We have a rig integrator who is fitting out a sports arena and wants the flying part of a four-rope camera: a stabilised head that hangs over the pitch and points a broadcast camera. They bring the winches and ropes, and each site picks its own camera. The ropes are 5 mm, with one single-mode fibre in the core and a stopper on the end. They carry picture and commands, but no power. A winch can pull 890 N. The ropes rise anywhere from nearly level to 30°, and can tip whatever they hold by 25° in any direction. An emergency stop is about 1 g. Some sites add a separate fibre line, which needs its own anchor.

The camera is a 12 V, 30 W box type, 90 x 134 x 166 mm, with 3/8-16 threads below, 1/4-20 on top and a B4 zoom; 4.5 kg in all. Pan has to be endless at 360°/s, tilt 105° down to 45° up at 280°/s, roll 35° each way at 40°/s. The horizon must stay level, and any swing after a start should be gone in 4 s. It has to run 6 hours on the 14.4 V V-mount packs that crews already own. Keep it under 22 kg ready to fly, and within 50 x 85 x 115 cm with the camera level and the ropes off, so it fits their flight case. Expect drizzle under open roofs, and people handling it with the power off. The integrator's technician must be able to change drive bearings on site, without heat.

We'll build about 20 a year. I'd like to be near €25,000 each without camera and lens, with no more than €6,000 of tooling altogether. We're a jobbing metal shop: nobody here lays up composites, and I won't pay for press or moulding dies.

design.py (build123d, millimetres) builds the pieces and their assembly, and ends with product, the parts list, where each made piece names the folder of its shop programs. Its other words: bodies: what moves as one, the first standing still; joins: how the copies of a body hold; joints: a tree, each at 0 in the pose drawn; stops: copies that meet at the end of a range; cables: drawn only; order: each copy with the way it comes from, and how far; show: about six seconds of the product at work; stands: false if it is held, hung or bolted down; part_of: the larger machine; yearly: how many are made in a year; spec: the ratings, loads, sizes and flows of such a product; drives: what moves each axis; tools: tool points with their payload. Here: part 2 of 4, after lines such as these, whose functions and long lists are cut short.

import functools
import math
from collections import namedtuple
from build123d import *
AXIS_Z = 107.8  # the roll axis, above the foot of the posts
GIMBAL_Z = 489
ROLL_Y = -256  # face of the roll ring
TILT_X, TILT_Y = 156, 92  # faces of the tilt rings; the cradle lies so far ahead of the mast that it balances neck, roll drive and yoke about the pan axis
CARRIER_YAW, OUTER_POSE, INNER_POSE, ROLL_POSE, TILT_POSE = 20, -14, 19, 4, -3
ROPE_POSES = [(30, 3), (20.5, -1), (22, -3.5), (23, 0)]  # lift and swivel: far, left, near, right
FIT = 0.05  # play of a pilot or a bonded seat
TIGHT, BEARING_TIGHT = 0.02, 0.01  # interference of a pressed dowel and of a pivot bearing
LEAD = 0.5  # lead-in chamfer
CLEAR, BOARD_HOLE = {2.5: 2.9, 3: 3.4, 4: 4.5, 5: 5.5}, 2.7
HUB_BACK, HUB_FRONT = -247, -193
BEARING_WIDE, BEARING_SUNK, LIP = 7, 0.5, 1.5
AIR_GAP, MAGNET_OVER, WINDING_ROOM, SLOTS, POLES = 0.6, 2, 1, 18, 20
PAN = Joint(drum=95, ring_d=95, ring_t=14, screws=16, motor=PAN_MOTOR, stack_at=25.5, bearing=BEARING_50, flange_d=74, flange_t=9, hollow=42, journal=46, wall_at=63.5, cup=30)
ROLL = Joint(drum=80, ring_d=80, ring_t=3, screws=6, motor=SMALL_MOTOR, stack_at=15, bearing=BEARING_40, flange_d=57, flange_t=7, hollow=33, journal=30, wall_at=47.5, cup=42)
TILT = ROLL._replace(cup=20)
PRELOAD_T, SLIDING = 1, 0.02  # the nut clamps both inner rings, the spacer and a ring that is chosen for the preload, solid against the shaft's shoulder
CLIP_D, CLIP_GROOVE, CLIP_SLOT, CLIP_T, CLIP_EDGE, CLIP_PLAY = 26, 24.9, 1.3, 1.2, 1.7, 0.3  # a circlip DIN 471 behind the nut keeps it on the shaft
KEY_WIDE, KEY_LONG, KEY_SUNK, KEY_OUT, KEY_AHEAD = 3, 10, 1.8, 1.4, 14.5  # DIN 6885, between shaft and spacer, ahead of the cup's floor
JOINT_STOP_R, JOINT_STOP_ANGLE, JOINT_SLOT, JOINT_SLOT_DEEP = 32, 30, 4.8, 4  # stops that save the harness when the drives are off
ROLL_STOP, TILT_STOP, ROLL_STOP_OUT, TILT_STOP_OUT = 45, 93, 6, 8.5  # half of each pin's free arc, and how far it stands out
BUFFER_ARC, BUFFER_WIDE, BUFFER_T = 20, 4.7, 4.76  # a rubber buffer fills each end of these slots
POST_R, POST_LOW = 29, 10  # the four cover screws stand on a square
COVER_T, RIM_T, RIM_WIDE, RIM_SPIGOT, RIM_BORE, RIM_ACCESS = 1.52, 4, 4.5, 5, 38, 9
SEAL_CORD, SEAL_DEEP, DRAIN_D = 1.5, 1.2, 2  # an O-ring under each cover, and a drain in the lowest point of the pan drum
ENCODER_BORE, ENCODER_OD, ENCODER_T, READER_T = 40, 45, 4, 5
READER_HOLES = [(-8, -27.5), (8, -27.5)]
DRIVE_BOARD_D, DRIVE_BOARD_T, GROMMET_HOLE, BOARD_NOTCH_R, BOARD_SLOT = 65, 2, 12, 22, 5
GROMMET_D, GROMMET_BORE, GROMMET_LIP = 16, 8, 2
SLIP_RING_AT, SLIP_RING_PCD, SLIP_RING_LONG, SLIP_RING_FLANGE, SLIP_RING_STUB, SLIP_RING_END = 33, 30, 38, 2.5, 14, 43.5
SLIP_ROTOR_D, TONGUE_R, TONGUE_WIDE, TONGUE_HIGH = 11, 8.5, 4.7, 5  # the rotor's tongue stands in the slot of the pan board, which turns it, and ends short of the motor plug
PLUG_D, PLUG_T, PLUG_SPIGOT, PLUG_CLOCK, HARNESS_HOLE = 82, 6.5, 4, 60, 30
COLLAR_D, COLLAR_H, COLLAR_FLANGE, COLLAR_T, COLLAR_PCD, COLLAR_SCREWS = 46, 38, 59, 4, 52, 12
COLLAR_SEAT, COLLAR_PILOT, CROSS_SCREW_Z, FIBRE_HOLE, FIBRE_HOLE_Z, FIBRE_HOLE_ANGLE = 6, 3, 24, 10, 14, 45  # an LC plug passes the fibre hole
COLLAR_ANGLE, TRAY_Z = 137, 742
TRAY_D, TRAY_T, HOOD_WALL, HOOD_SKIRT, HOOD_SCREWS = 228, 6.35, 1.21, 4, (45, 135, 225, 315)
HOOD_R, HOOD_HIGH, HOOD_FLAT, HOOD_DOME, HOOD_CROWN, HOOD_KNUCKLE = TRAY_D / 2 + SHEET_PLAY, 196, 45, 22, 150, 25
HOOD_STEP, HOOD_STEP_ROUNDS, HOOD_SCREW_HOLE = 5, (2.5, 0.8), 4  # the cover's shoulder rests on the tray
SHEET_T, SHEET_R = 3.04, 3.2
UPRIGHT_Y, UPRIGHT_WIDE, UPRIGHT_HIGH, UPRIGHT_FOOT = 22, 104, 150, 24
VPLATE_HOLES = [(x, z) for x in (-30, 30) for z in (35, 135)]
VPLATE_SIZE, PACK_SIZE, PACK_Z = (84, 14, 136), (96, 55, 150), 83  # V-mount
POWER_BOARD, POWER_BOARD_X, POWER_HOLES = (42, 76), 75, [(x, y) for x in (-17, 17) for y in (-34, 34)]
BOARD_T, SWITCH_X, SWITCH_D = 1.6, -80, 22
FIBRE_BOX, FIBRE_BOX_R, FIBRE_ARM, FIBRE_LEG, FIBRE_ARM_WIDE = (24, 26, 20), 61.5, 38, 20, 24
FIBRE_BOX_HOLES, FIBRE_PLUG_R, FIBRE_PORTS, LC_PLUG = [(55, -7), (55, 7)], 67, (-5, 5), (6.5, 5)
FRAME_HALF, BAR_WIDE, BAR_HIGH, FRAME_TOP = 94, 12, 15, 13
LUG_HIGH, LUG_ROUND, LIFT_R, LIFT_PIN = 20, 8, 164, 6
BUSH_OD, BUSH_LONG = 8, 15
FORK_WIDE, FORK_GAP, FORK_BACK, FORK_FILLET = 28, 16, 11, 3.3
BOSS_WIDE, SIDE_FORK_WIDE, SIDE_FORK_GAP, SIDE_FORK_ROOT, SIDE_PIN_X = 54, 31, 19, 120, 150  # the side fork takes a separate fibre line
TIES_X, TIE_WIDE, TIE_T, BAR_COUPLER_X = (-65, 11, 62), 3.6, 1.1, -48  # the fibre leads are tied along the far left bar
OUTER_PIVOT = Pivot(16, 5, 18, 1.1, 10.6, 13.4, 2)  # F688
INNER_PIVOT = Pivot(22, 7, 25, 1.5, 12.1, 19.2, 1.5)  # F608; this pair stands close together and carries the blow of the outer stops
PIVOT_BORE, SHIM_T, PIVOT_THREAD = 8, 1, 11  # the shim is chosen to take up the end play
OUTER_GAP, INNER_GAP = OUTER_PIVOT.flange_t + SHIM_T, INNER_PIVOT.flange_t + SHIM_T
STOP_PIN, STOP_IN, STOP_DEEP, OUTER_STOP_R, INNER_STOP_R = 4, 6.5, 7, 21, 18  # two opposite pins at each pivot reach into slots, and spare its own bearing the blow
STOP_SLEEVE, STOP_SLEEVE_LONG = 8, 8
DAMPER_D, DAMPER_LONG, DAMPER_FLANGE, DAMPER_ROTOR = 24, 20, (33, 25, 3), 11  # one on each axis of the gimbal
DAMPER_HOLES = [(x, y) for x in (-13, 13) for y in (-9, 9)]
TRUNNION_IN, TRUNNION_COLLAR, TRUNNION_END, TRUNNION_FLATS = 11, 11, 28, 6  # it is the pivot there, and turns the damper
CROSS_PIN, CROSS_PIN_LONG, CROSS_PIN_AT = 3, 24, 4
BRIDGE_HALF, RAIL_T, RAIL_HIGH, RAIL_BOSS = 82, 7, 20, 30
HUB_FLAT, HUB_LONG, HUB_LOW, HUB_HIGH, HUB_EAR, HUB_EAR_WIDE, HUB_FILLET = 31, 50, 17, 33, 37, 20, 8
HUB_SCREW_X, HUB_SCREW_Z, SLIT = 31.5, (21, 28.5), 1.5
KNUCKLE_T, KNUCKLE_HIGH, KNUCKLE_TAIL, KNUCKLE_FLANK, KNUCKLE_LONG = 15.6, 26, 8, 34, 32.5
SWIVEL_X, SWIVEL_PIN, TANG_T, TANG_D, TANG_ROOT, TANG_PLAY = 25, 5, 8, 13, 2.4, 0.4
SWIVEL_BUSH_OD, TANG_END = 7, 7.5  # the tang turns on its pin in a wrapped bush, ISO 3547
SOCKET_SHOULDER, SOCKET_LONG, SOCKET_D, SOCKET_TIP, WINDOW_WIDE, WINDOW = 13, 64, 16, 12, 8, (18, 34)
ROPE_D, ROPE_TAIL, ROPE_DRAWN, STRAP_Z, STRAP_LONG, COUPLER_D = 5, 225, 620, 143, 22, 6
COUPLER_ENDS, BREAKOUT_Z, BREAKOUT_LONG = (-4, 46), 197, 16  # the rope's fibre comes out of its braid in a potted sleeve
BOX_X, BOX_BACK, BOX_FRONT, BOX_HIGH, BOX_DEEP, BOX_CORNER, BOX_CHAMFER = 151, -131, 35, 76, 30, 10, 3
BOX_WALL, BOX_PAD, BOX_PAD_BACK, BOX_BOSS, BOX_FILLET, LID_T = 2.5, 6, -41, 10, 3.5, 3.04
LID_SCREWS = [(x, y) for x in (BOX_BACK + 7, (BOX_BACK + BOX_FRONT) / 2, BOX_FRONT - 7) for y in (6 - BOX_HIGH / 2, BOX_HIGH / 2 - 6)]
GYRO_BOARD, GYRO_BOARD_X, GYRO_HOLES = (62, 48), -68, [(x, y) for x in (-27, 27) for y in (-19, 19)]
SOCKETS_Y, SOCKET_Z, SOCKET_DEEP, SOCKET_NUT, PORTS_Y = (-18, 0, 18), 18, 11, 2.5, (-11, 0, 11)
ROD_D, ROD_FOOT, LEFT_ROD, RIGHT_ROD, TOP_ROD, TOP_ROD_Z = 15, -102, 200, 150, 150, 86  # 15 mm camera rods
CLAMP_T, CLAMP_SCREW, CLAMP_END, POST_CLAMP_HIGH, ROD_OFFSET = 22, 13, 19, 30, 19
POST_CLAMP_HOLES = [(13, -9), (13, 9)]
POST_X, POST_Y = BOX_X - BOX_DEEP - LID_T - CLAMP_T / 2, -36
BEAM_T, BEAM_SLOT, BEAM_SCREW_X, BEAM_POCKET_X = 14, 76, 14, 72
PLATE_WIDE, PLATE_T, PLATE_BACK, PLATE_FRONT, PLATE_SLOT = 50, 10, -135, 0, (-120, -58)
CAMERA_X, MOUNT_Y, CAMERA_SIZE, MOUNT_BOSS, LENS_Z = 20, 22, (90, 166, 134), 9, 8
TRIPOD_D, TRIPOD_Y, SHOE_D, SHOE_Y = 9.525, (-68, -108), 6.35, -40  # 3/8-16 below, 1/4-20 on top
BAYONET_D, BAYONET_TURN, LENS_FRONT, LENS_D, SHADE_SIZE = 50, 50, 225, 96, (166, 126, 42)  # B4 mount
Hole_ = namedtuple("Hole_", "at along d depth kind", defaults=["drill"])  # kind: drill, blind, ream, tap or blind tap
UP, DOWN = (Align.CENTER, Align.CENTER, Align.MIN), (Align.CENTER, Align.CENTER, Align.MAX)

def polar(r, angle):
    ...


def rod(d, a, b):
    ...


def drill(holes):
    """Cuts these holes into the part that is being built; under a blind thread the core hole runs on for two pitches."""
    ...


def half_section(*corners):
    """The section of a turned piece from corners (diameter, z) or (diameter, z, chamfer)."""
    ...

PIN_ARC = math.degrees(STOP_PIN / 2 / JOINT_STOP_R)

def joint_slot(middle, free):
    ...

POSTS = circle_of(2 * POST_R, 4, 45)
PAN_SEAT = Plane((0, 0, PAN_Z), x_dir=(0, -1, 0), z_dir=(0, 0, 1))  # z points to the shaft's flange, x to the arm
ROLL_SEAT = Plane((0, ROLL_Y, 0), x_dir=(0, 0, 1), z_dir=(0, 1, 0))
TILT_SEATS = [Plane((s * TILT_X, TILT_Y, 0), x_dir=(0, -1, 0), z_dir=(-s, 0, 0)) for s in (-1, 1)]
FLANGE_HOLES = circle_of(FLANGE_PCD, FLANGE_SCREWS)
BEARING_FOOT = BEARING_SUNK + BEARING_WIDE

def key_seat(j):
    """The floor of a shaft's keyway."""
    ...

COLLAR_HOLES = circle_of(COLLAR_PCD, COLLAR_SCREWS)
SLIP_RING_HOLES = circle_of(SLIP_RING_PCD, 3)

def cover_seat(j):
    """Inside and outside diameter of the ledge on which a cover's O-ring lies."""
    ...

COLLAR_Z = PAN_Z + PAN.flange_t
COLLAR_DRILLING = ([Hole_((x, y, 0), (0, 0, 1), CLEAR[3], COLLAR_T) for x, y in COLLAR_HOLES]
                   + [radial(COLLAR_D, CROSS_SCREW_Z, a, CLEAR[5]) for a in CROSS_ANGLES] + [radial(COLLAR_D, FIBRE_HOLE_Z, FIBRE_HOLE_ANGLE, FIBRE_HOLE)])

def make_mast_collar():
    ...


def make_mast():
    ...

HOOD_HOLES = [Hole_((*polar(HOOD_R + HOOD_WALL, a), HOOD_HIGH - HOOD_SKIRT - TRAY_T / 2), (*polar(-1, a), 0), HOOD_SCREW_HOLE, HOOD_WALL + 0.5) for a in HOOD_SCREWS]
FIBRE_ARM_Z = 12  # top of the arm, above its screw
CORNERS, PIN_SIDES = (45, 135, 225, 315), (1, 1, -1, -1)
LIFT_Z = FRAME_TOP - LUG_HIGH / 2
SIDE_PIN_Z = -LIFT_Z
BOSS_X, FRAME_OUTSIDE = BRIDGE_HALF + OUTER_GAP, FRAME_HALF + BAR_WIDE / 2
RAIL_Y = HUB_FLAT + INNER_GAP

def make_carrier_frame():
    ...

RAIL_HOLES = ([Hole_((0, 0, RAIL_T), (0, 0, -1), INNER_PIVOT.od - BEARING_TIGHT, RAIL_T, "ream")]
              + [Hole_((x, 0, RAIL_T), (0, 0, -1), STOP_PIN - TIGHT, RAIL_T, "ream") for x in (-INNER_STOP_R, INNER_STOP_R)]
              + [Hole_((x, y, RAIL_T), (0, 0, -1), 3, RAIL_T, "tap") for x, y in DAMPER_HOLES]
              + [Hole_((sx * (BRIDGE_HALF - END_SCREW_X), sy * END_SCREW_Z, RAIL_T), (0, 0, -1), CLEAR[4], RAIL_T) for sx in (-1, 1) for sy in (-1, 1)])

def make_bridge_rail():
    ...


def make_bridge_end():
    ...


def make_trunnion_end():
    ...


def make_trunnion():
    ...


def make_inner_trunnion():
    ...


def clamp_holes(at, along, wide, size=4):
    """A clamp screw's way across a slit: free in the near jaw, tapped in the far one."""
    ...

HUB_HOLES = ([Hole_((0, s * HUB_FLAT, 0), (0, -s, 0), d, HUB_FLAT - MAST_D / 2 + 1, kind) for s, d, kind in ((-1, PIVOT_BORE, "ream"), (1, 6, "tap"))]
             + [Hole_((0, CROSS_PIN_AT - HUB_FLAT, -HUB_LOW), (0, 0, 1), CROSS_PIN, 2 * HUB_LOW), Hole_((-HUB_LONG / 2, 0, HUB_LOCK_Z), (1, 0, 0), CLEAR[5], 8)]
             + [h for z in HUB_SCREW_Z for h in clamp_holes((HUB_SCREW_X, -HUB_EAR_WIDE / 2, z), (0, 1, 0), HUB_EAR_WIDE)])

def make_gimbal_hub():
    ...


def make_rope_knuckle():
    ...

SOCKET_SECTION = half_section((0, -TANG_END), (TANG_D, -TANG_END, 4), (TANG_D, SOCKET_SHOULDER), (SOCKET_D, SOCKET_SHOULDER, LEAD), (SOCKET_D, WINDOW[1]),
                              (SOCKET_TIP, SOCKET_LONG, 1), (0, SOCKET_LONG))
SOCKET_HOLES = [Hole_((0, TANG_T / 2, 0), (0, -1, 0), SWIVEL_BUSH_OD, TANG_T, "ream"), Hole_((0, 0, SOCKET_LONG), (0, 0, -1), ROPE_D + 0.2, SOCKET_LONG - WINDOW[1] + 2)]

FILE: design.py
def make_rope_socket():
    with BuildPart() as socket:
        revolve(SOCKET_SECTION, Axis.Z)
        with BuildSketch(Plane.YZ):  # flats of the tang, and the window for the rope's stopper
            with Locations(*[(s * (TANG_T / 2 + 10), SOCKET_SHOULDER - 15) for s in (-1, 1)]):
                RectangleRounded(20, 30, TANG_ROOT)
            with Locations((0, sum(WINDOW) / 2)):
                SlotOverall(WINDOW[1] - WINDOW[0], WINDOW_WIDE, rotation=90)
        extrude(amount=SOCKET_D, both=True, mode=Mode.SUBTRACT)
        drill(SOCKET_HOLES)
    return socket.part


# ---------------------------------------------------------------- cradle

BOX_MIDDLE, BOX_LONG = (BOX_BACK + BOX_FRONT) / 2, BOX_FRONT - BOX_BACK
BOX_SEAT = BOX_X - TILT_X + TILT.flange_t  # depth of the pilot for the shaft's flange
BOX_BOSSES, BOSS_D = [(GYRO_BOARD_X + x, y) for x, y in GYRO_HOLES], 7
BOX_HOLES = ([Hole_((x, y, BOX_PAD), (0, 0, -1), CLEAR[4], BOX_PAD) for x, y in FLANGE_HOLES]
             + [Hole_((x, y, BOX_DEEP), (0, 0, -1), 3, 8, "blind tap") for x, y in LID_SCREWS]
             + [Hole_((x, y, BOX_BOSS), (0, 0, -1), 2.5, 5.5, "blind tap") for x, y in BOX_BOSSES]
             + [Hole_((BOX_BACK, y, SOCKET_Z), (1, 0, 0), 9.1, BOX_WALL) for y in SOCKETS_Y])


def make_side_box():
    slot = joint_slot(180, TILT_STOP)
    with BuildPart() as box:
        with BuildSketch():
            with Locations((BOX_MIDDLE, 0)):
                RectangleRounded(BOX_LONG, BOX_HIGH, BOX_CORNER)
        extrude(amount=BOX_DEEP)
        chamfer(box.edges().group_by(Axis.Z)[0], BOX_CHAMFER)
        with BuildSketch(Plane.XY.offset(BOX_PAD)) as room:
            with Locations((BOX_MIDDLE, 0)):
                Rectangle(BOX_LONG - 2 * BOX_WALL, BOX_HIGH - 2 * BOX_WALL)
            with Locations(*[(x + math.copysign(2, x - BOX_MIDDLE) * (x != BOX_MIDDLE), y + math.copysign(2, y)) for x, y in LID_SCREWS]):
                RectangleRounded(11, 11, 3, mode=Mode.SUBTRACT)
            offset(amount=-BOX_FILLET, kind=Kind.ARC)
            offset(amount=BOX_FILLET, kind=Kind.ARC)
        extrude(amount=BOX_DEEP, mode=Mode.SUBTRACT)
        with BuildSketch(Plane.XY.offset(BOX_WALL)):
            add(room.sketch_local)
            with Locations((BOX_PAD_BACK, 0)):
                Rectangle(BOX_LONG, BOX_HIGH, align=(Align.MIN, Align.CENTER), mode=Mode.SUBTRACT)
            with Locations(*BOX_BOSSES[2:]):
                Circle(BOSS_D / 2, mode=Mode.SUBTRACT)
            offset(amount=-BOX_FILLET + 0.1, kind=Kind.ARC)
            offset(amount=BOX_FILLET - 0.1, kind=Kind.ARC)
        extrude(amount=BOX_PAD, mode=Mode.SUBTRACT)
        with Locations(*BOX_BOSSES):
            Cylinder(BOSS_D / 2, BOX_BOSS, align=UP)
        Cylinder((TILT.flange_d + FIT) / 2, BOX_SEAT, align=UP, mode=Mode.SUBTRACT)
        Cylinder(HARNESS_HOLE / 2, BOX_PAD, align=UP, mode=Mode.SUBTRACT)
        extrude(slot, JOINT_SLOT_DEEP, dir=(0, 0, 1), mode=Mode.SUBTRACT)
        drill(BOX_HOLES)
    return box.part


def make_box_lid():
    with BuildPart() as lid:
        with BuildSketch():
            with Locations((BOX_MIDDLE, 0)):
                RectangleRounded(BOX_LONG, BOX_HIGH, BOX_CORNER)
            with Locations(*LID_SCREWS):
                Circle(CLEAR[3] / 2, mode=Mode.SUBTRACT)
            with Locations(*[(POST_Y + x, y) for x, y in POST_CLAMP_HOLES]):
                Circle(CLEAR[4] / 2, mode=Mode.SUBTRACT)
        extrude(amount=LID_T)
    return lid.part


ROD_FIT = ROD_D + 0.03
POST_CLAMP_DRILLING = ([Hole_((0, 0, POST_CLAMP_HIGH / 2), (0, 0, -1), ROD_FIT, POST_CLAMP_HIGH, "ream"), *clamp_holes((-CLAMP_SCREW, CLAMP_T / 2, 0), (0, -1, 0), CLAMP_T)]
                       + [Hole_((x, -CLAMP_T / 2, z), (0, 1, 0), 4, 10.5, "blind tap") for x, z in POST_CLAMP_HOLES])


def make_post_clamp():
    with BuildPart() as clamp:
        with BuildSketch():
            RectangleRounded(2 * CLAMP_END, CLAMP_T, 2)
            Rectangle(CLAMP_END, SLIT, align=(Align.MAX, Align.CENTER), mode=Mode.SUBTRACT)
        extrude(amount=POST_CLAMP_HIGH / 2, both=True)
        drill(POST_CLAMP_DRILLING)
    return clamp.part


CROSS_CLAMP_HOLES = [Hole_((0, 0, CLAMP_T / 2), (0, 0, -1), ROD_FIT, CLAMP_T, "ream"), *clamp_holes((-CLAMP_T / 2, -CLAMP_SCREW, 0), (1, 0, 0), CLAMP_T),
                     Hole_((-CLAMP_T / 2, ROD_OFFSET, 0), (1, 0, 0), ROD_FIT, CLAMP_T, "ream"), *clamp_holes((0, ROD_OFFSET + CLAMP_SCREW, CLAMP_T / 2), (0, 0, -1), CLAMP_T)]


def make_cross_clamp():
    with BuildPart() as clamp:
        with BuildSketch():
            with Locations((0, ROD_OFFSET / 2)):
                RectangleRounded(CLAMP_T, ROD_OFFSET + 2 * CLAMP_END, 2)
            Rectangle(SLIT, CLAMP_END, align=(Align.CENTER, Align.MAX), mode=Mode.SUBTRACT)
        extrude(amount=CLAMP_T / 2, both=True)
        with Locations((0, ROD_OFFSET, 0)):
            Box(CLAMP_T, CLAMP_END, SLIT, align=(Align.CENTER, Align.MIN, Align.CENTER), mode=Mode.SUBTRACT)
        drill(CROSS_CLAMP_HOLES)
    return clamp.part


TOP_ROD_Y = POST_Y + ROD_OFFSET
SHOE_AT, SHOE_FOOT = SHOE_Y - TOP_ROD_Y, CAMERA_SIZE[2] / 2 - TOP_ROD_Z  # the top clamp's screw and sole, from its rod
TOP_CLAMP_HOLES = [Hole_((0, 0, CLAMP_T / 2), (0, 0, -1), ROD_FIT, CLAMP_T, "ream"), *clamp_holes((CLAMP_SCREW, CLAMP_T / 2, 0), (0, -1, 0), CLAMP_T),
                   Hole_((SHOE_AT, 0, 0), (0, -1, 0), 6.6, -SHOE_FOOT)]


def make_top_clamp():
    half = CLAMP_T / 2
    with BuildPart() as clamp:
        with BuildSketch() as side:
            Polygon((SHOE_AT - 9, SHOE_FOOT), (0, SHOE_FOOT), (6, -half), (CLAMP_END, -half), (CLAMP_END, half), (-half, half), (-half, 0), (SHOE_AT - 9, 0), align=None)
            corners = side.vertices()
            hollows = [corners.sort_by_distance(p)[0] for p in ((6, -half, 0), (-half, 0, 0))]
            fillet(hollows, 5)
            fillet([v for v in side.vertices() if any(v.distance_to(c) < 0.01 for c in corners)], 2)
            Rectangle(CLAMP_END, SLIT, align=(Align.MIN, Align.CENTER), mode=Mode.SUBTRACT)
        extrude(amount=half, both=True)
        drill(TOP_CLAMP_HOLES)
    return clamp.part


BEAM_HOLES = [h for s in (-1, 1) for h in (Hole_((s * POST_X, 0, 0), (0, 0, -1), ROD_FIT, BEAM_T, "ream"), *clamp_holes((s * (POST_X + CLAMP_SCREW), -CLAMP_T / 2, -BEAM_T / 2), (0, 1, 0), CLAMP_T))]


def make_base_beam():
    with BuildPart() as beam:
        with BuildSketch():
            RectangleRounded(2 * (POST_X + CLAMP_END), CLAMP_T, 2)
            SlotOverall(BEAM_SLOT + 10, CLEAR[5], mode=Mode.SUBTRACT)  # the camera slides here to balance roll
            with Locations(*[(s * BEAM_POCKET_X, 0) for s in (-1, 1)]):
                SlotOverall(42, 12, mode=Mode.SUBTRACT)
            with Locations(*[(s * (POST_X + CLAMP_END / 2), 0) for s in (-1, 1)]):
                Rectangle(CLAMP_END, SLIT, mode=Mode.SUBTRACT)
        extrude(amount=-BEAM_T)
        drill(BEAM_HOLES)
    return beam.part


PLATE_HOLES = [Hole_((s * BEAM_SCREW_X, POST_Y, -PLATE_T), (0, 0, 1), 5, PLATE_T, "tap") for s in (-1, 1)]


def make_camera_plate():
    middle, long = sum(PLATE_SLOT) / 2, PLATE_SLOT[1] - PLATE_SLOT[0]
    with BuildPart() as plate:
        with BuildSketch():
            with Locations((0, (PLATE_BACK + PLATE_FRONT) / 2)):
                RectangleRounded(PLATE_WIDE, PLATE_FRONT - PLATE_BACK, 6)
            with Locations((0, middle)):
                SlotCenterToCenter(long, 10, rotation=90, mode=Mode.SUBTRACT)  # the camera slides here to balance tilt
        extrude(amount=-PLATE_T)
        with BuildSketch(Plane.XY.offset(-PLATE_T)):
            with Locations((0, middle)):
                SlotCenterToCenter(long, 19, rotation=90)
        extrude(amount=PLATE_T / 2, mode=Mode.SUBTRACT)
        drill(PLATE_HOLES)
    return plate.part


# ---------------------------------------------------------------- bought parts

def cap_screw(d, long):  # ISO 4762
    head, key = {2.5: (4.5, 2), 3: (5.5, 2.5), 4: (7, 3), 5: (8.5, 4)}[d]
    with BuildPart() as screw:
        revolve(half_section((0, -long), (d, -long, 0.12 * d), (d, 0), (head, 0), (head, d, 0.1 * d), (0, d)), Axis.Z)
        with BuildSketch(Plane.XY.offset(d)):
            RegularPolygon(key / 2, 6, major_radius=False)
        extrude(amount=-0.55 * d, mode=Mode.SUBTRACT)
    return screw.part


def button_screw(d, long):  # ISO 7380
    head, high, key = {2.5: (4.7, 1.4, 1.5), 3: (5.7, 1.65, 2), 4: (7.6, 2.2, 2.5), 5: (9.5, 2.75, 3)}[d]
    with BuildPart() as screw:
        revolve(half_section((0, -long), (d, -long, 0.12 * d), (d, 0), (head, 0), (head, 0.15 * high), (0.91 * head, 0.4 * high), (0.7 * head, 0.75 * high), (0.41 * head, high), (0, high)), Axis.Z)
        with BuildSketch(Plane.XY.offset(high)):
            RegularPolygon(key / 2, 6, major_radius=False)
        extrude(amount=-0.6 * high, mode=Mode.SUBTRACT)
    return screw.part


def knob_screw(d, long, head, high, collar):
    with BuildPart() as screw:
        revolve(half_section((0, -long), (d, -long, 0.1 * d), (d, 0), (d + 4, 0), (d + 4, collar), (head, collar, LEAD), (head, high, 1), (0, high)), Axis.Z)
        with Locations((0, 0, collar)), PolarLocations(head / 2, 16):
            Cylinder(0.7, high, align=UP, mode=Mode.SUBTRACT)
    return screw.part


def turned(*corners):
    with BuildPart() as part:
        revolve(half_section(*corners), Axis.Z)
    return part.part


def sleeve(bore, od, long, edge=0.2):
    return turned((bore, 0, edge), (od, 0, edge), (od, long, edge), (bore, long, edge))


def dowel(long):  # ISO 8734
    return turned((0, 0), (STOP_PIN, 0, 0.4), (STOP_PIN, long, 0.4), (0, long))


def spring_pin(long):  # ISO 8752, heavy duty
    with BuildPart() as pin:
        revolve(half_section((0.6 * CROSS_PIN, 0), (CROSS_PIN, 0, 0.3), (CROSS_PIN, long, 0.3), (0.6 * CROSS_PIN, long)), Axis.Z)
        Box(CROSS_PIN, 0.4, long, align=(Align.MIN, Align.CENTER, Align.MIN), mode=Mode.SUBTRACT)
    return pin.part


def make_shaft_key():  # DIN 6885 A
    with BuildPart() as key:
        with BuildSketch():
            SlotOverall(KEY_LONG, KEY_WIDE)
        extrude(amount=KEY_WIDE)
        chamfer(key.edges().group_by(Axis.Z)[0] + key.edges().group_by(Axis.Z)[-1], 0.2)
    return key.part


def make_circlip():  # DIN 471
    inner, wide, lug, gap = CLIP_GROOVE / 2, 3.1, 4.5, 4.2
    with BuildPart() as clip:
        with BuildSketch():
            with Locations((0, 0.2 * wide)):
                Circle(inner + 0.8 * wide)
            Rectangle(3 * gap, inner + lug, align=(Align.CENTER, Align.MAX))
            Circle(inner + lug, mode=Mode.INTERSECT)
            Circle(inner, mode=Mode.SUBTRACT)
            Rectangle(gap, CLIP_D, align=(Align.CENTER, Align.MAX), mode=Mode.SUBTRACT)
            with Locations(*[polar(inner + lug / 2, -90 + s * 16) for s in (-1, 1)]):
                Circle(1, mode=Mode.SUBTRACT)
        extrude(amount=CLIP_T)
    return clip.part


def seal_bore(j):
    return round(sum(cover_seat(j)) / 2 - SEAL_CORD)


def cover_seal(j):
    with BuildPart() as seal:
        Torus((seal_bore(j) + SEAL_CORD) / 2, SEAL_CORD / 2)
    return seal.part


def hex_nut(bore, flats, high, collar=0):
    with BuildPart() as nut:
        with BuildSketch():
            RegularPolygon(flats / 2, 6, major_radius=False)
        extrude(amount=high)
        Cylinder(flats / 2 - 0.3, high + collar, align=UP)
        Cylinder(bore / 2, high + collar, align=UP, mode=Mode.SUBTRACT)
    return nut.part


STUD, STANDOFF_DEEP = 6, 5


def standoff(long):
    with BuildPart() as post:
        with BuildSketch():
            RegularPolygon(2.5, 6, major_radius=False)
        extrude(amount=long)
        Cylinder(1.25, STUD, align=DOWN)
        with Locations((0, 0, long)):
            Cylinder(1.25, STANDOFF_DEEP, align=DOWN, mode=Mode.SUBTRACT)
    return post.part


SEAL_SUNK, SEAL_T = 0.3, 0.6


def race(b, outer):
    """The outer ring carries a rubber seal on each side."""
    pitch = (b.bore + b.od) / 2
    inside, outside = (pitch + 0.6 * b.ball, b.od) if outer else (b.bore, pitch - 0.6 * b.ball)
    with BuildPart() as ring:
        revolve(half_section((inside, 0, 0.3), (outside, 0, 0.3), (outside, BEARING_WIDE, 0.3), (inside, BEARING_WIDE, 0.3)), Axis.Z)
        with Locations((0, 0, BEARING_WIDE / 2)):
            Torus(pitch / 2, 0.52 * b.ball, mode=Mode.SUBTRACT)
        if outer:
            lip = pitch - 0.6 * b.ball + 2 * FIT
            for z in (SEAL_SUNK, BEARING_WIDE - SEAL_SUNK - SEAL_T):
                revolve(half_section((lip, z), (inside, z), (inside, z + SEAL_T), (lip, z + SEAL_T)), Axis.Z)
    return ring.part


def caged_balls(b):
    pitch = (b.bore + b.od) / 2
    with BuildPart() as balls:
        with BuildSketch(Plane.XZ):
            with Locations((pitch / 2, BEARING_WIDE / 2 + 0.2 * b.ball)):
                Rectangle(0.35 * b.ball, 0.8 * b.ball)
        revolve(axis=Axis.Z)
        with Locations((0, 0, BEARING_WIDE / 2)), PolarLocations(pitch / 2, b.balls):
            Sphere(b.ball / 2)
    return balls.part


def stator(m):
    with BuildPart() as stack:
        Cylinder(m.od / 2, m.stack, align=UP)
        Cylinder(m.gap_d / 2, m.stack, align=UP, mode=Mode.SUBTRACT)
        with PolarLocations(m.gap_d / 2, SLOTS):
            Box(2.4, 1.2, m.stack, align=UP, mode=Mode.SUBTRACT)
    return stack.part


def windings(m):
    tall, outer, inner = (m.length - m.stack) / 2, m.od - 2 * m.rim, m.gap_d + 2.6
    with BuildPart() as coils:
        for foot, tip in ((0, -tall), (m.stack, m.stack + tall)):
            revolve(half_section((inner, foot), (outer, foot), (outer, tip, 0.3 * tall), (inner, tip, 0.3 * tall)), Axis.Z)
            with Locations((0, 0, tip)), PolarLocations((outer + inner) / 4, SLOTS):
                Box((outer - inner) / 2 + 2, 1, 1.5 * tall, mode=Mode.SUBTRACT)
    return coils.part


def rotor(m):
    outer, long = m.gap_d / 2 - AIR_GAP, m.stack + 2 * MAGNET_OVER
    with BuildPart() as magnets:
        with Locations((0, 0, m.stack / 2)):
            Cylinder(outer, long)
            Cylinder(m.bore / 2, long, mode=Mode.SUBTRACT)
            with PolarLocations(outer, POLES):
                Box(1.1 * (outer - m.bore / 2), 0.5, long, mode=Mode.SUBTRACT)
    return magnets.part


def make_encoder_reader():
    with BuildPart() as reader:
        with BuildSketch():
            with Locations((0, -26)):
                RectangleRounded(23, 10, 2)
            Circle(ENCODER_OD / 2 + 0.3, mode=Mode.SUBTRACT)
            with Locations(*READER_HOLES):
                Circle(CLEAR[2.5] / 2, mode=Mode.SUBTRACT)
        extrude(amount=READER_T)
    return reader.part


def make_slip_ring_body():
    bore = SLIP_ROTOR_D + 2 * FIT
    with BuildPart() as body:
        revolve(half_section((0, SLIP_RING_STUB), (13, SLIP_RING_STUB, 1), (13, SLIP_RING_FLANGE), (38, SLIP_RING_FLANGE), (38, 0), (22, 0), (22, -SLIP_RING_LONG, LEAD), (bore, -SLIP_RING_LONG), (bore, -4), (0, -4)), Axis.Z)
        drill([Hole_((x, y, 0), (0, 0, 1), CLEAR[2.5], SLIP_RING_FLANGE) for x, y in SLIP_RING_HOLES])
    return body.part


def make_slip_ring_rotor():
    with BuildPart() as rotor:
        revolve(half_section((0, -4.1), (SLIP_ROTOR_D, -4.1), (SLIP_ROTOR_D, -SLIP_RING_END, LEAD), (0, -SLIP_RING_END)), Axis.Z)
        with BuildSketch(Plane.XZ):
            Polygon(*[(s * (TONGUE_WIDE / 2 - lead), z - SLIP_RING_END) for s in (-1, 1) for lead, z in ((LEAD, 0), (0, LEAD), (0, TONGUE_HIGH))[::s]], align=None)
        extrude(amount=-TONGUE_R)
    return rotor.part


def make_grommet():  # it is slit to go round the harness, and drawn whole
    with BuildPart() as grommet:
        with Locations((0, 0, GROMMET_LIP / 2), (0, 0, -DRIVE_BOARD_T - GROMMET_LIP / 2)):
            Cylinder(GROMMET_D / 2, GROMMET_LIP)
        fillet(grommet.edges(), 0.8)
        Cylinder(GROMMET_HOLE / 2, DRIVE_BOARD_T, align=DOWN)
        Hole(GROMMET_BORE / 2)
        fillet([e for e in grommet.edges().filter_by(GeomType.CIRCLE) if abs(e.radius - GROMMET_BORE / 2) < 0.01], 0.4)
    return grommet.part


def make_fibre_bush():  # it is slit to go round the leads once their plugs are through, and drawn whole
    return turned((4.8, -11), (FIBRE_HOLE, -11, LEAD), (FIBRE_HOLE, 0), (FIBRE_HOLE + 2.5, 0), (FIBRE_HOLE + 2.5, 1.5, LEAD), (4.8, 1.5))


def make_mast_bush():  # the supply lead goes down the mast through it
    bore, long = HARNESS_HOLE - 6, COLLAR_PILOT + COLLAR_SEAT - LEAD
    return turned((bore, -long, LEAD), (HARNESS_HOLE, -long, LEAD), (HARNESS_HOLE, 0), (HARNESS_HOLE + 4, 0), (HARNESS_HOLE + 4, 2, LEAD), (bore, 2, 1))


def pivot_outer_ring(p):
    bore, lip = p.outer_ring_bore, p.inner_ring_od + 2 * FIT
    return turned((bore, 0), (p.flange, 0), (p.flange, p.flange_t), (p.od, p.flange_t), (p.od, p.wide, 0.2), (bore, p.wide), (bore, p.wide - 0.4), (lip, p.wide - 0.4), (lip, 0.4), (bore, 0.4))


def pivot_inner_ring(p):
    return sleeve(PIVOT_BORE, p.inner_ring_od, p.wide)


def pivot_screw(p):
    shoulder = SHIM_T + p.wide
    with BuildPart() as screw:
        revolve(half_section((0, -PIVOT_THREAD), (6, -PIVOT_THREAD, 0.6), (6, 0), (PIVOT_BORE, 0), (PIVOT_BORE, shoulder), (13, shoulder), (13, shoulder + 5.5, LEAD), (0, shoulder + 5.5)), Axis.Z)
        with BuildSketch(Plane.XY.offset(shoulder + 5.5)):
            RegularPolygon(2, 6, major_radius=False)
        extrude(amount=-3.3, mode=Mode.SUBTRACT)
    return screw.part


DAMPER_CHAMBER = 15


def make_damper_case():
    *plan, thick = DAMPER_FLANGE
    bore, chamber = DAMPER_ROTOR + 2 * FIT, DAMPER_CHAMBER + 2 * FIT
    with BuildPart() as case:
        with BuildSketch():
            RectangleRounded(*plan, 3)
            Circle(chamber / 2, mode=Mode.SUBTRACT)
            with Locations(*DAMPER_HOLES):
                Circle(CLEAR[3] / 2, mode=Mode.SUBTRACT)
        extrude(amount=thick)
        revolve(half_section((bore, 0), (DAMPER_D, 0), (DAMPER_D, DAMPER_LONG, 1.5), (bore, DAMPER_LONG), (bore, DAMPER_LONG - 2), (chamber, DAMPER_LONG - 2), (chamber, 2), (bore, 2)), Axis.Z)
    return case.part


def make_damper_rotor():
    with BuildPart() as rotor:
        revolve(half_section((0, 0.3), (DAMPER_ROTOR, 0.3), (DAMPER_ROTOR, 2.2), (DAMPER_CHAMBER, 2.2), (DAMPER_CHAMBER, DAMPER_LONG - 2.2), (DAMPER_ROTOR, DAMPER_LONG - 2.2),
                             (DAMPER_ROTOR, DAMPER_LONG), (0, DAMPER_LONG)), Axis.Z)
        with BuildSketch():
            Circle((PIVOT_BORE + FIT) / 2)
            Rectangle(2 * PIVOT_BORE, TRUNNION_FLATS + FIT, mode=Mode.INTERSECT)
        extrude(amount=DAMPER_LONG, mode=Mode.SUBTRACT)
    return rotor.part


PIN_LONG, PIN_HOLE_AT, PIN_RING, RING_LEAN = 34, 30.5, 18, 40  # the ring leans toward the mast
SIDE_PIN_LONG = 40  # the side fork is wider than a knuckle, and its bolt longer


def make_lift_pin():
    """The ring goes through its tip, beyond the fork's far cheek."""
    shank = LIFT_PIN - SLIDING
    with BuildPart() as pin:
        revolve(half_section((0, -PIN_LONG), (shank, -PIN_LONG, 0.7), (shank, 0), (10, 0), (10, 2, LEAD), (0, 2)), Axis.Z)
        drill([Hole_((-LIFT_PIN / 2, 0, -PIN_HOLE_AT), (1, 0, 0), 2, LIFT_PIN)])
    return pin.part


def make_pin_ring():
    with BuildPart() as ring:
        with Locations((0, PIN_RING / 2 - 0.2, 0)):
            Torus(PIN_RING / 2, 0.65)
    return ring.part


def make_rope_tail():
    with BuildPart() as rope:
        with Locations((0, 0, WINDOW[1] - WINDOW_WIDE / 2)):
            Sphere(WINDOW_WIDE / 2)  # the stopper bears on the window's end
            Cylinder(ROPE_D / 2, ROPE_TAIL - WINDOW[1] + WINDOW_WIDE / 2, align=UP)
    return rope.part


COUPLER_UP, STRAP_GRIP = (ROPE_D + COUPLER_D) / 2 + 0.4, 0.15


def make_rope_strap():
    with BuildPart() as strap:
        with BuildSketch():
            SlotCenterPoint((0, COUPLER_UP / 2), (0, COUPLER_UP), COUPLER_D + 2)
            Circle(ROPE_D / 2 - STRAP_GRIP, mode=Mode.SUBTRACT)
            with Locations((0, COUPLER_UP)):
                Circle(COUPLER_D / 2 - STRAP_GRIP, mode=Mode.SUBTRACT)
        extrude(amount=STRAP_LONG)
    return strap.part


def make_fibre_coupler():
    inner, outer = COUPLER_ENDS
    return turned((0, inner), (3, inner), (COUPLER_D, 0), (COUPLER_D, outer - 8), (4, outer - 6), (4, outer), (0, outer))


def make_fibre_breakout():
    with BuildPart() as breakout:
        for z, top in ((0, COUPLER_UP + 2), (BREAKOUT_LONG, ROPE_D / 2 + 1.5)):
            with BuildSketch(Plane.XY.offset(z)):
                with Locations((0, -ROPE_D / 2 - 1)):
                    Ellipse(ROPE_D / 2 + 1.5, (top + ROPE_D / 2 + 1) / 2, align=(Align.CENTER, Align.MIN))
        loft()
        Cylinder((ROPE_D + FIT) / 2, BREAKOUT_LONG, align=UP, mode=Mode.SUBTRACT)
    return breakout.part


BAR_INSIDE, BAR_MIDDLE = FRAME_HALF - BAR_WIDE / 2, FRAME_TOP - BAR_HIGH / 2


def make_cable_tie():
    """Round a bar of the frame and two leads that lie on its inner side."""
    x, y = BAR_WIDE / 2, BAR_HIGH / 2
    with BuildPart() as tie:
        with BuildSketch():
            loop = Polygon((x, -y), (x, y), (-x, y), (-x - 2, 1.6), (-x - 2, -1.6), (-x, -y), align=None)
            offset(amount=TIE_T, kind=Kind.ARC)
            add(loop, mode=Mode.SUBTRACT)
        extrude(amount=TIE_WIDE / 2, both=True)
        with Locations((-x + 2.5, y + TIE_T / 2)):
            Box(5, 4.5, TIE_WIDE + 2, align=(Align.CENTER, Align.MIN, Align.CENTER))
    return tie.part


def make_fibre_box():
    with BuildPart() as box:
        with Locations((FIBRE_BOX_R, 0)):
            Box(*FIBRE_BOX, align=UP)
        chamfer(box.edges(), 1.5)
        with Locations((FIBRE_PLUG_R, 0)):
            Box(10, 20, 10, align=DOWN)
        with Locations(*[(FIBRE_PLUG_R, y, -4) for y in FIBRE_PORTS]):
            Box(*LC_PLUG, 6, align=DOWN, mode=Mode.SUBTRACT)
        drill([Hole_((x, y, 0), (0, 0, 1), 3, 8) for x, y in FIBRE_BOX_HOLES])
    return box.part


def make_fibre_plugs():
    with BuildPart() as plugs:
        with Locations((0, 0, -4)):
            Box(LC_PLUG[0] + 2 * TIGHT, LC_PLUG[1], 18, align=DOWN)
        with Locations((0, 0, -22)):
            Cone(1.5, 2.3, 9, align=DOWN)
    return plugs.part


def v_wedge():
    """The V-mount's dovetail, on the plane between plate and pack."""
    with BuildPart() as wedge:
        for y, more in ((0, 0), (-5, 3)):
            with BuildSketch(Plane.XZ.offset(-y)):
                Polygon((-9 - more, -20), (9 + more, -20), (19 + more, 20), (-19 - more, 20), align=None)
        loft()
    return wedge.part


CONTACT_SIZE, CONTACTS_Z = (32, 3, 5), (-26, -36)


def make_battery_contact():
    with BuildPart() as contact:
        with Locations((VPLATE_SIZE[0] / 2, 0, 0)):
            Box(*CONTACT_SIZE, align=(Align.MAX, Align.MAX, Align.CENTER))
    return contact.part


def make_battery_plate():
    seat = [v_wedge(), *(Pos(0, 0, z) * make_battery_contact() for z in CONTACTS_Z)]
    with BuildPart() as plate:
        Box(*VPLATE_SIZE, align=(Align.CENTER, Align.MAX, Align.CENTER))
        fillet(plate.edges().filter_by(Axis.Y), 6)
        add(seat, mode=Mode.SUBTRACT)
        with Locations((0, 0, 20)):
            Box(46, 5, VPLATE_SIZE[2], align=(Align.CENTER, Align.MAX, Align.MIN), mode=Mode.SUBTRACT)
        with Locations((0, -7, 19)):  # the latch: a tongue with a barb over the pack's wedge
            Box(14, 7, 40, align=(Align.CENTER, Align.MAX, Align.MIN), mode=Mode.SUBTRACT)
            Box(14, 2, 1, align=(Align.CENTER, Align.MIN, Align.MIN), mode=Mode.SUBTRACT)
            with GridLocations(13, 0, 2, 1):
                Box(1, 2, 40, align=(Align.CENTER, Align.MIN, Align.MIN), mode=Mode.SUBTRACT)
        with BuildSketch(Plane.YZ):
            Polygon((-5, 20), (-4.3, 20), (-4.3, 21), (-5, 26), align=None)
        extrude(amount=6, both=True)
        drill([Hole_((x, -VPLATE_SIZE[1], z - PACK_Z), (0, 1, 0), 3, 7) for x, z in VPLATE_HOLES])
    return plate.part


def make_battery():
    wedge = v_wedge()
    with BuildPart() as pack:
        Box(*PACK_SIZE, align=(Align.CENTER, Align.MIN, Align.CENTER))
        fillet(pack.edges(), 7)
        add(wedge)
    return pack.part


def make_main_switch():
    return turned((0, -4), (17, -4, 0.5), (17, -2), (25, -2, 0.8), (25, 0), (SWITCH_D, 0), (SWITCH_D, 16), (19, 16), (19, 34, 1), (0, 34))


CONVERTER_HIGH = 15


def make_fibre_converter():
    with BuildPart() as case:
        with BuildSketch():
            RectangleRounded(*GYRO_BOARD, 3)
            with Locations(*GYRO_HOLES):
                Circle(CLEAR[2.5] / 2, mode=Mode.SUBTRACT)
        extrude(amount=BOARD_T)
        Box(GYRO_BOARD[0] - 16, GYRO_BOARD[1], CONVERTER_HIGH, align=UP)
        with Locations((0, 0, CONVERTER_HIGH)), GridLocations(5, 0, 8, 1):
            Box(2, GYRO_BOARD[1], 2, align=DOWN, mode=Mode.SUBTRACT)
    return case.part


PLUG_LONG = 30


def make_box_socket():
    return turned((0, -SOCKET_DEEP), (9, -SOCKET_DEEP, LEAD), (9, 0), (12, 0), (12, 2, LEAD), (7, 2), (7, -7), (0, -7))


def lead_plug(nose, deep, body, foot=0):
    return turned((0, -deep), (nose, -deep, 0.3), (nose, foot), (body, foot, LEAD), (body, PLUG_LONG / 2, LEAD), (body - 2, PLUG_LONG / 2), (body - 2, PLUG_LONG - 8), (5.5, PLUG_LONG), (0, PLUG_LONG))


CAMERA_BACK = -MOUNT_BOSS - CAMERA_SIZE[1]
VIDEO_AT, REMOTE_AT, SUPPLY_AT = (23, -12), (-4, -10), (-14, -46)  # sockets on the camera's back: x, z
SPARE_SOCKETS = [(23, 8), (-23, -24), (23, -34)]
SOCKET_OUT, LENS_SUPPLY_AT = 6, (30, -52)  # the lens's socket is on the camera's front
LAMPS = [(-14, -2), (-36, -40)]


def bayonet_lugs(turn, wide, low, high):
    with BuildPart() as lugs:
        with Locations((0, 0, low)), PolarLocations(0, 3, turn):
            Cylinder(BAYONET_D / 2 + 2, high - low, wide, align=(Align.NONE, Align.NONE, Align.MIN))
    return lugs.part


def make_camera():
    wide, long, high = CAMERA_SIZE
    bayonet = Pos(0, 0, LENS_Z) * Rot(-90, 0, 0) * (bayonet_lugs(-5 - BAYONET_TURN, 50, -10, 0) + Solid.make_cylinder(BAYONET_D / 2 + 2, 4, Plane.XY.offset(-10)))
    with BuildPart() as camera:
        with BuildSketch(Plane.XZ.offset(MOUNT_BOSS)) as end:
            Rectangle(wide, high)
            fillet(end.vertices(), 5)
        extrude(amount=long)
        chamfer(camera.edges().group_by(Axis.Y)[0] + camera.edges().group_by(Axis.Y)[-1], 2)
        add(rod(84, (0, 0, LENS_Z), (0, -MOUNT_BOSS, LENS_Z)))  # the mount's clamp ring and its lever
        add(rod(6, (-30, -MOUNT_BOSS / 2, LENS_Z + 20), (-44, -MOUNT_BOSS / 2, LENS_Z + 30)))
        with BuildSketch(Plane.XY.offset(high / 2)):  # grooves of the top plate
            with Locations(*[(x, -MOUNT_BOSS - long / 2) for x in (-26, 26)]):
                Rectangle(4, long - 12)
        extrude(amount=-1, mode=Mode.SUBTRACT)
        with BuildSketch(Plane.YZ):  # seams of the side panels
            with Locations((-MOUNT_BOSS - long / 2, 0)):
                RectangleRounded(long - 14, high - 40, 4)
                RectangleRounded(long - 16, high - 42, 3, mode=Mode.SUBTRACT)
        seams = extrude(amount=wide / 2, both=True, mode=Mode.PRIVATE)
        add(seams - Solid.make_box(wide - 2, 2 * long, 2 * high, Plane((1 - wide / 2, -2 * long, -high))), mode=Mode.SUBTRACT)
        back = Plane.XZ.offset(-CAMERA_BACK)
        with BuildSketch(back):  # the fan's grille
            with Locations((12, 40)), GridLocations(24, 6, 2, 7):
                SlotOverall(22, 3)
        extrude(amount=-3, mode=Mode.SUBTRACT)
        with BuildSketch(back):
            with Locations((-24, 12)):
                RectangleRounded(10, 38, 3)  # D-sub
            with Locations(VIDEO_AT, REMOTE_AT, *SPARE_SOCKETS):
                Circle(6)  # BNC and control sockets
            with Locations(SUPPLY_AT):
                Circle(11)  # four-pin XLR
        extrude(amount=SOCKET_OUT)
        with BuildSketch(back):
            with Locations(*LAMPS):
                Circle(1.5)
        extrude(amount=1.5)
        with BuildSketch(Plane.YZ.offset(-wide / 2)):  # the switch door and the display on the left side
            with Locations((CAMERA_BACK + 45, -36)):
                RectangleRounded(52, 12, 2)
            with Locations((-MOUNT_BOSS - 42, 2)):
                RectangleRounded(24, 26, 1)
        extrude(amount=1, mode=Mode.SUBTRACT)
        with BuildSketch(Plane.YZ.offset(-wide / 2)):  # the filter wheels' housing
            with Locations((-MOUNT_BOSS - 16, -8)):
                RectangleRounded(16, 56, 4)
        extrude(amount=-4, taper=20)
        with BuildSketch(Plane.XY.offset(high / 2)):  # the top plate's screws
            with Locations((0, -MOUNT_BOSS - long / 2)), GridLocations(68, long - 24, 2, 2):
                Circle(3)
                Circle(2.4, mode=Mode.SUBTRACT)
        extrude(amount=-1, mode=Mode.SUBTRACT)
        x, z = LENS_SUPPLY_AT
        add(rod(12, (x, -MOUNT_BOSS, z), (x, SOCKET_OUT - MOUNT_BOSS, z)))
        drill([Hole_((x, SOCKET_OUT - MOUNT_BOSS, z), (0, -1, 0), 8, 8)])
        drill([Hole_((x, CAMERA_BACK - SOCKET_OUT, z), (0, 1, 0), 16 if (x, z) == SUPPLY_AT else 8, 8) for x, z in (VIDEO_AT, REMOTE_AT, SUPPLY_AT, *SPARE_SOCKETS)])
        drill([Hole_((0, 0, LENS_Z), (0, -1, 0), BAYONET_D, 10), Hole_((0, SHOE_Y - MOUNT_Y, high / 2), (0, 0, -1), SHOE_D, 8)])
        add(bayonet, mode=Mode.SUBTRACT)
        drill([Hole_((0, y - MOUNT_Y, -high / 2), (0, 0, 1), TRIPOD_D, 10) for y in TRIPOD_Y])
    return camera.part


LENS_GRIP, GRIP_SIZE = (58, -6, 78), (48, 78, 116)  # the drive unit

def make_lens():
    lugs = bayonet_lugs(0, 40, -8, -6)
    with BuildPart() as lens:
        revolve(half_section((0, -9), (BAYONET_D, -9, 1), (BAYONET_D, 0), (66, 0), (66, 10, 1), (60, 10), (60, 24), (72, 24, 1), (72, 40, 1), (68, 40), (68, 46), (76, 46, 1), (76, 62, 1), (72, 62),
                             (72, 68), (80, 68, 1), (80, 104, 1), (76, 104), (76, 122), (88, 134), (88, 186, 1), (84, 186), (84, 192), (LENS_D, 202), (LENS_D, LENS_FRONT, 1), (86, LENS_FRONT),
                             (86, LENS_FRONT - 8), (50, LENS_FRONT - 3), (0, LENS_FRONT - 1)), Axis.Z)
        add(lugs)
        with Locations((0, 0, 160)), PolarLocations(44, 36):
            Box(2, 2.5, 36, mode=Mode.SUBTRACT)  # the focus ring's grip
        with BuildPart():
            with Locations(LENS_GRIP):
                Box(*GRIP_SIZE)
            fillet(edges(), 14)
    return lens.part


def make_lens_shade():
    wide, high, deep = SHADE_SIZE
    with BuildPart() as shade:
        with BuildSketch():
            RectangleRounded(wide, high, 9)
        extrude(amount=deep)
        fillet(shade.edges().group_by(Axis.Z)[0], 4)
        with BuildSketch(Plane.XY.offset(3)):
            RectangleRounded(wide - 6, high - 6, 6)
        extrude(amount=deep, mode=Mode.SUBTRACT)
        revolve(half_section((LENS_D, -16), (high - 4, -16, 2), (high - 4, 0), (LENS_D, 0)), Axis.Z)
        Cylinder(LENS_D / 2 - 4, deep, mode=Mode.SUBTRACT)
    return shade.part


# ---------------------------------------------------------------- places

FLIP = Rot(180, 0, 0)


def facing(origin, z_dir):
    return Plane(origin, z_dir=z_dir).location


def spread(place, points, z=0):
    return [place * Pos(x, y, z) for x, y in points]


HEAD = Pos(0, 0, AXIS_Z)
YOKE = HEAD * Rot(0, ROLL_POSE, 0)
CRADLE = YOKE * Pos(0, TILT_Y, 0) * Rot(TILT_POSE, 0, 0)
GIMBAL = HEAD * Pos(0, 0, GIMBAL_Z) * Rot(0, 0, CARRIER_YAW)
BRIDGE = GIMBAL * Rot(0, INNER_POSE, 0)
FRAME = BRIDGE * Rot(OUTER_POSE, 0, 0)

JOINTS = [PAN, ROLL, TILT]
SEATS = [HEAD * PAN_SEAT.location, HEAD * ROLL_SEAT.location, *(YOKE * s.location for s in TILT_SEATS)]  # pan, roll, tilt, idler
RINGS = [SEATS[1], SEATS[2] * Rot(0, 0, -2 * JOINT_STOP_ANGLE), SEATS[3]]  # both tilt stop pins stand above the yoke's arms
FLOORS = [seat * Pos(0, 0, -j.wall_at) * FLIP for j, seat in zip(JOINTS, SEATS)]  # z points to the cover
STACKS = [seat * Pos(0, 0, -j.stack_at - j.motor.stack) for j, seat in zip(JOINTS, SEATS)]
HUB = YOKE * Pos(0, HUB_BACK - ROLL_Y, 0) * ROLL_SEAT.location
RIMS = [SEATS[3] * Pos(0, 0, -TILT.wall_at - TILT.cup) * FLIP, HUB * Pos(0, 0, HUB_FRONT - HUB_BACK + RIM_T - COVER_T)]
COVERS = [floor * Pos(0, 0, j.cup) for j, floor in zip(JOINTS, FLOORS)] + RIMS
BOXES = [CRADLE * Plane((s * BOX_X, 0, 0), x_dir=(0, 1, 0), z_dir=(-s, 0, 0)).location for s in (-1, 1)]
COLLARS = [HEAD * Pos(0, 0, COLLAR_Z) * Rot(0, 0, COLLAR_ANGLE), HEAD * Pos(0, 0, TRAY_Z) * Rot(0, 0, COLLAR_ANGLE) * FLIP]
SHAFTS = [COLLARS[0] * Pos(0, 0, -PAN.flange_t), HUB * Pos(0, 0, ROLL_Y - HUB_BACK), *(box * Pos(0, 0, BOX_X - TILT_X) for box in BOXES)]
SLIP_RING = SHAFTS[0] * Pos(0, 0, -SLIP_RING_AT)
KEYS = [shaft * key_seat(j).location for j, shaft in zip(JOINTS, SHAFTS)]
BUFFERS = [face * Rot(0, 0, middle + s * (free + PIN_ARC)) * Pos(0, 0, JOINT_SLOT_DEEP - BUFFER_T / 2) * Rot(90 - 90 * s, 0, 0) * Pos(0, 0, -BUFFER_T / 2)
           for face, middle, free in ((HUB * Pos(0, 0, -PLUG_T), JOINT_STOP_ANGLE, ROLL_STOP), *((box, 180, TILT_STOP) for box in BOXES)) for s in (-1, 1)]
TRAY = COLLARS[1] * FLIP
UPRIGHTS = [TRAY * Rot(0, 0, a) * Pos(0, UPRIGHT_Y, TRAY_T) for a in (0, 180)]
PACKS = [u * Pos(0, SHEET_T + VPLATE_SIZE[1], PACK_Z) for u in UPRIGHTS]
HOOD = TRAY * Pos(0, 0, HOOD_HIGH - HOOD_SKIRT) * FLIP
POWER = TRAY * Pos(POWER_BOARD_X, 0, TRAY_T)
FIBRE = COLLARS[0] * Pos(0, 0, CROSS_SCREW_Z + FIBRE_ARM_Z)
ENDS = [BRIDGE * Plane((s * BRIDGE_HALF, 0, 0), x_dir=(0, s, 0), z_dir=(s, 0, 0)).location for s in (-1, 1)]
RAILS = [BRIDGE * Plane((0, s * RAIL_Y, 0), x_dir=(1, 0, 0), z_dir=(0, s, 0)).location for s in (-1, 1)]
PIVOTS = ENDS + [r * Pos(0, 0, -INNER_GAP) for r in RAILS]  # z points outward from the face that the pivot screw seats on
OUTER_BEARINGS, INNER_BEARINGS = ([p * Pos(0, 0, SHIM_T) for p in pair] for pair in (PIVOTS[:2], PIVOTS[2:]))
TRUNNIONS = [ENDS[0], GIMBAL * Plane((0, -HUB_FLAT, 0), x_dir=(1, 0, 0), z_dir=(0, -1, 0)).location]  # the left outer and the near inner pivot
DAMPERS = [FRAME * Plane((-FRAME_OUTSIDE, 0, 0), x_dir=(0, -1, 0), z_dir=(-1, 0, 0)).location, RAILS[0] * Pos(0, 0, RAIL_T)]
DAMPER_ROTORS = [t * Pos(0, 0, z) for t, z in zip(TRUNNIONS, (FRAME_OUTSIDE - BRIDGE_HALF, INNER_GAP + RAIL_T))]
OUTER_PINS = [FRAME * facing((s * (BRIDGE_HALF - STOP_IN), y, 0), (s, 0, 0)) for s in (-1, 1) for y in (-OUTER_STOP_R, OUTER_STOP_R)]
INNER_PINS = [rail * Pos(x, 0, -INNER_GAP - STOP_IN) for rail in RAILS for x in (-INNER_STOP_R, INNER_STOP_R)]
BAR_COUPLER = FRAME * facing((BAR_COUPLER_X, BAR_INSIDE - COUPLER_D / 2, BAR_MIDDLE + 3), (1, 0, 0))
FORKS = [FRAME * Rot(0, 0, a) * Pos(LIFT_R, 0, LIFT_Z) * Rot(90, 0, 0) for a in CORNERS]  # x outward, y up, z along the pin
KNUCKLES = [f * Rot(0, 0, lift) for f, (lift, _) in zip(FORKS, ROPE_POSES)]
ROPES = [k * Pos(SWIVEL_X, 0, 0) * Rot(0, 90 + swivel, 0) for k, (_, swivel) in zip(KNUCKLES, ROPE_POSES)]  # z along the rope, y up
LIFT_PINS = [f * Rot(0, 90 - 90 * side, 0) * Pos(0, 0, FORK_WIDE / 2) * Rot(0, 0, side * RING_LEAN) for f, side in zip(FORKS, PIN_SIDES)]
SIDE_PIN = FRAME * Pos(SIDE_PIN_X, 0, SIDE_PIN_Z) * Rot(90, 0, 0) * Pos(0, 0, SIDE_FORK_WIDE / 2)
POST_CLAMPS = [box * Pos(POST_Y, 0, BOX_DEEP + LID_T + CLAMP_T / 2) * Rot(90, 0, 0) for box in BOXES]
CROSS_CLAMP = CRADLE * Pos(-POST_X, POST_Y, TOP_ROD_Z)
TOP_CLAMP = CRADLE * Plane((CAMERA_X, TOP_ROD_Y, TOP_ROD_Z), x_dir=(0, 1, 0), z_dir=(1, 0, 0)).location
PLATE = CRADLE * Pos(CAMERA_X, 0, -CAMERA_SIZE[2] / 2)
BEAM = CRADLE * Pos(0, POST_Y, -CAMERA_SIZE[2] / 2 - PLATE_T)
CAMERA = CRADLE * Pos(CAMERA_X, MOUNT_Y, 0)
LENS = CAMERA * Pos(0, 0, LENS_Z) * Rot(-90, 0, 0)
BOX_SOCKETS = [box * facing((BOX_BACK, y, SOCKET_Z), (-1, 0, 0)) for box in BOXES for y in SOCKETS_Y]
CAMERA_SOCKETS = [CAMERA * facing((x, CAMERA_BACK - SOCKET_OUT, z), (0, -1, 0)) for x, z in (VIDEO_AT, REMOTE_AT, SUPPLY_AT)]
LENS_SUPPLY = CAMERA * facing((LENS_SUPPLY_AT[0], SOCKET_OUT - MOUNT_BOSS, LENS_SUPPLY_AT[1]), (0, 1, 0))


def screws_in(place, holes, d):
    """A screw's place at the mouth of each hole of that diameter."""
    return [place * facing(h.at, -Vector(h.along)) for h in holes if h.d == d]


CROSS_SCREWS = [p for c in COLLARS for p in screws_in(c, COLLAR_DRILLING, CLEAR[5])]
CLAMP_SCREWS = screws_in(GIMBAL, HUB_HOLES, CLEAR[4]) + [p for c in POST_CLAMPS for p in screws_in(c, POST_CLAMP_DRILLING, CLEAR[4])] + screws_in(BEAM, BEAM_HOLES, CLEAR[4])
HUB_SCREW = screws_in(GIMBAL, HUB_HOLES, CLEAR[5])[0]
COVER_KNOBS = screws_in(HOOD, HOOD_HOLES, HOOD_SCREW_HOLE)
CLAMP_KNOBS = screws_in(CROSS_CLAMP, CROSS_CLAMP_HOLES, CLEAR[4]) + screws_in(TOP_CLAMP, TOP_CLAMP_HOLES, CLEAR[4])


def copies_of(piece, places):
    return [place * piece for place in places]


if __name__ == "__main__":
    front_bearings = [seat * Pos(0, 0, -BEARING_FOOT) for seat in SEATS]
    rear_bearings = [floor * Pos(0, 0, -BEARING_WIDE) for floor in FLOORS]
    posts = [spread(floor, POSTS, POST_LOW + DRIVE_BOARD_T) for floor in FLOORS]
    assembly = Compound(children=[
        FRAME * make_carrier_frame(),  # Carrier frame-1
        *copies_of(make_lift_pin(), LIFT_PINS),  # Lift pin
        SIDE_PIN * knob_screw(SWIVEL_PIN, SIDE_PIN_LONG, 16, 9, 3),  # Side pin-1
        *copies_of(make_pin_ring(), [p * Pos(0, 0, -PIN_HOLE_AT) * Rot(-10, 0, 0) for p in LIFT_PINS]),  # Pin ring
        *copies_of(make_rope_knuckle(), KNUCKLES),  # Rope knuckle
        *copies_of(sleeve(LIFT_PIN, BUSH_OD, BUSH_LONG), [k * Pos(0, 0, -BUSH_LONG / 2) for k in KNUCKLES]),  # Knuckle bush
        *copies_of(knob_screw(SWIVEL_PIN, 35, 16, 9, 3), [k * facing((SWIVEL_X, -KNUCKLE_HIGH / 2, 0), (0, -1, 0)) for k in KNUCKLES]),  # Swivel pin
        *copies_of(hex_nut(5, 8, 4.7, 1.5), [k * facing((SWIVEL_X, KNUCKLE_HIGH / 2, 0), (0, 1, 0)) for k in KNUCKLES] + [SIDE_PIN * Pos(0, 0, -SIDE_FORK_WIDE) * FLIP]),  # Swivel nut
        *copies_of(make_rope_socket(), ROPES),  # Rope socket
        *copies_of(sleeve(SWIVEL_PIN + SLIDING, SWIVEL_BUSH_OD, TANG_T), [r * facing((0, -TANG_T / 2, 0), (0, 1, 0)) for r in ROPES]),  # Swivel bush
        *copies_of(make_rope_tail(), ROPES),  # Rope
        *copies_of(make_rope_strap(), [r * Pos(0, 0, STRAP_Z) for r in ROPES]),  # Rope strap
        *copies_of(make_fibre_coupler(), [r * Pos(0, COUPLER_UP, STRAP_Z) for r in ROPES] + [BAR_COUPLER]),  # Fibre coupler
        *copies_of(make_fibre_breakout(), [r * Pos(0, 0, BREAKOUT_Z) for r in ROPES]),  # Fibre breakout
        *copies_of(make_cable_tie(), [FRAME * Plane.YZ.offset(x).location * Pos(FRAME_HALF, BAR_MIDDLE) for x in TIES_X]),  # Cable tie
        ENDS[0] * make_trunnion_end(),  # Trunnion end-1
        ENDS[1] * make_bridge_end(),  # Bridge end-1
        *copies_of(make_bridge_rail(), RAILS),  # Bridge rail
        *copies_of(button_screw(4, 16), [p for r in RAILS for p in screws_in(r, RAIL_HOLES, CLEAR[4])]),  # Rail screw
        *copies_of(pivot_outer_ring(OUTER_PIVOT), OUTER_BEARINGS),  # Pivot outer ring
        *copies_of(pivot_inner_ring(OUTER_PIVOT), OUTER_BEARINGS),  # Pivot inner ring
        *copies_of(pivot_outer_ring(INNER_PIVOT), INNER_BEARINGS),  # Inner pivot outer ring
        *copies_of(pivot_inner_ring(INNER_PIVOT), INNER_BEARINGS),  # Inner pivot inner ring
        *copies_of(sleeve(PIVOT_BORE, 11, SHIM_T, 0.1), PIVOTS),  # Pivot shim
        PIVOTS[1] * pivot_screw(OUTER_PIVOT),  # Pivot screw-1
        PIVOTS[3] * pivot_screw(INNER_PIVOT),  # Inner pivot screw-1
        TRUNNIONS[0] * make_trunnion(),  # Trunnion-1
        TRUNNIONS[1] * make_inner_trunnion(),  # Inner trunnion-1
        *copies_of(spring_pin(CROSS_PIN_LONG), [t * facing((0, -CROSS_PIN_LONG / 2, -CROSS_PIN_AT), (0, 1, 0)) for t in TRUNNIONS]),  # Trunnion pin
        *copies_of(make_damper_case(), DAMPERS),  # Damper case
        *copies_of(make_damper_rotor(), DAMPER_ROTORS),  # Damper rotor
        *copies_of(button_screw(3, 8), [p for d in DAMPERS for p in spread(d, DAMPER_HOLES, DAMPER_FLANGE[2])]),  # Damper screw
        *copies_of(dowel(16), OUTER_PINS),  # Outer stop pin
        *copies_of(dowel(16), INNER_PINS),  # Inner stop pin
        *copies_of(sleeve(STOP_PIN - 2 * TIGHT, STOP_SLEEVE, STOP_SLEEVE_LONG), OUTER_PINS + INNER_PINS),  # Stop sleeve
        GIMBAL * make_gimbal_hub(),  # Gimbal hub-1
        HUB_SCREW * button_screw(5, 12),  # Hub screw-1
        COLLARS[0] * Pos(0, 0, COLLAR_SEAT) * make_mast(),  # Mast-1
        *copies_of(make_mast_collar(), COLLARS),  # Mast collar
        CROSS_SCREWS[0] * Pos(0, 0, SHEET_T) * button_screw(5, 12),  # Bracket screw-1
        *copies_of(button_screw(5, 10), CROSS_SCREWS[1:]),  # Mast screw
        *copies_of(cap_screw(3, 10), spread(COLLARS[0], COLLAR_HOLES, COLLAR_T)),  # Collar screw
        *copies_of(cap_screw(3, 10), spread(COLLARS[1], COLLAR_HOLES, COLLAR_T)),  # Tray screw
        screws_in(COLLARS[0], COLLAR_DRILLING, FIBRE_HOLE)[0] * make_fibre_bush(),  # Fibre bush-1
        TRAY * Pos(0, 0, COLLAR_PILOT) * make_mast_bush(),  # Mast bush-1
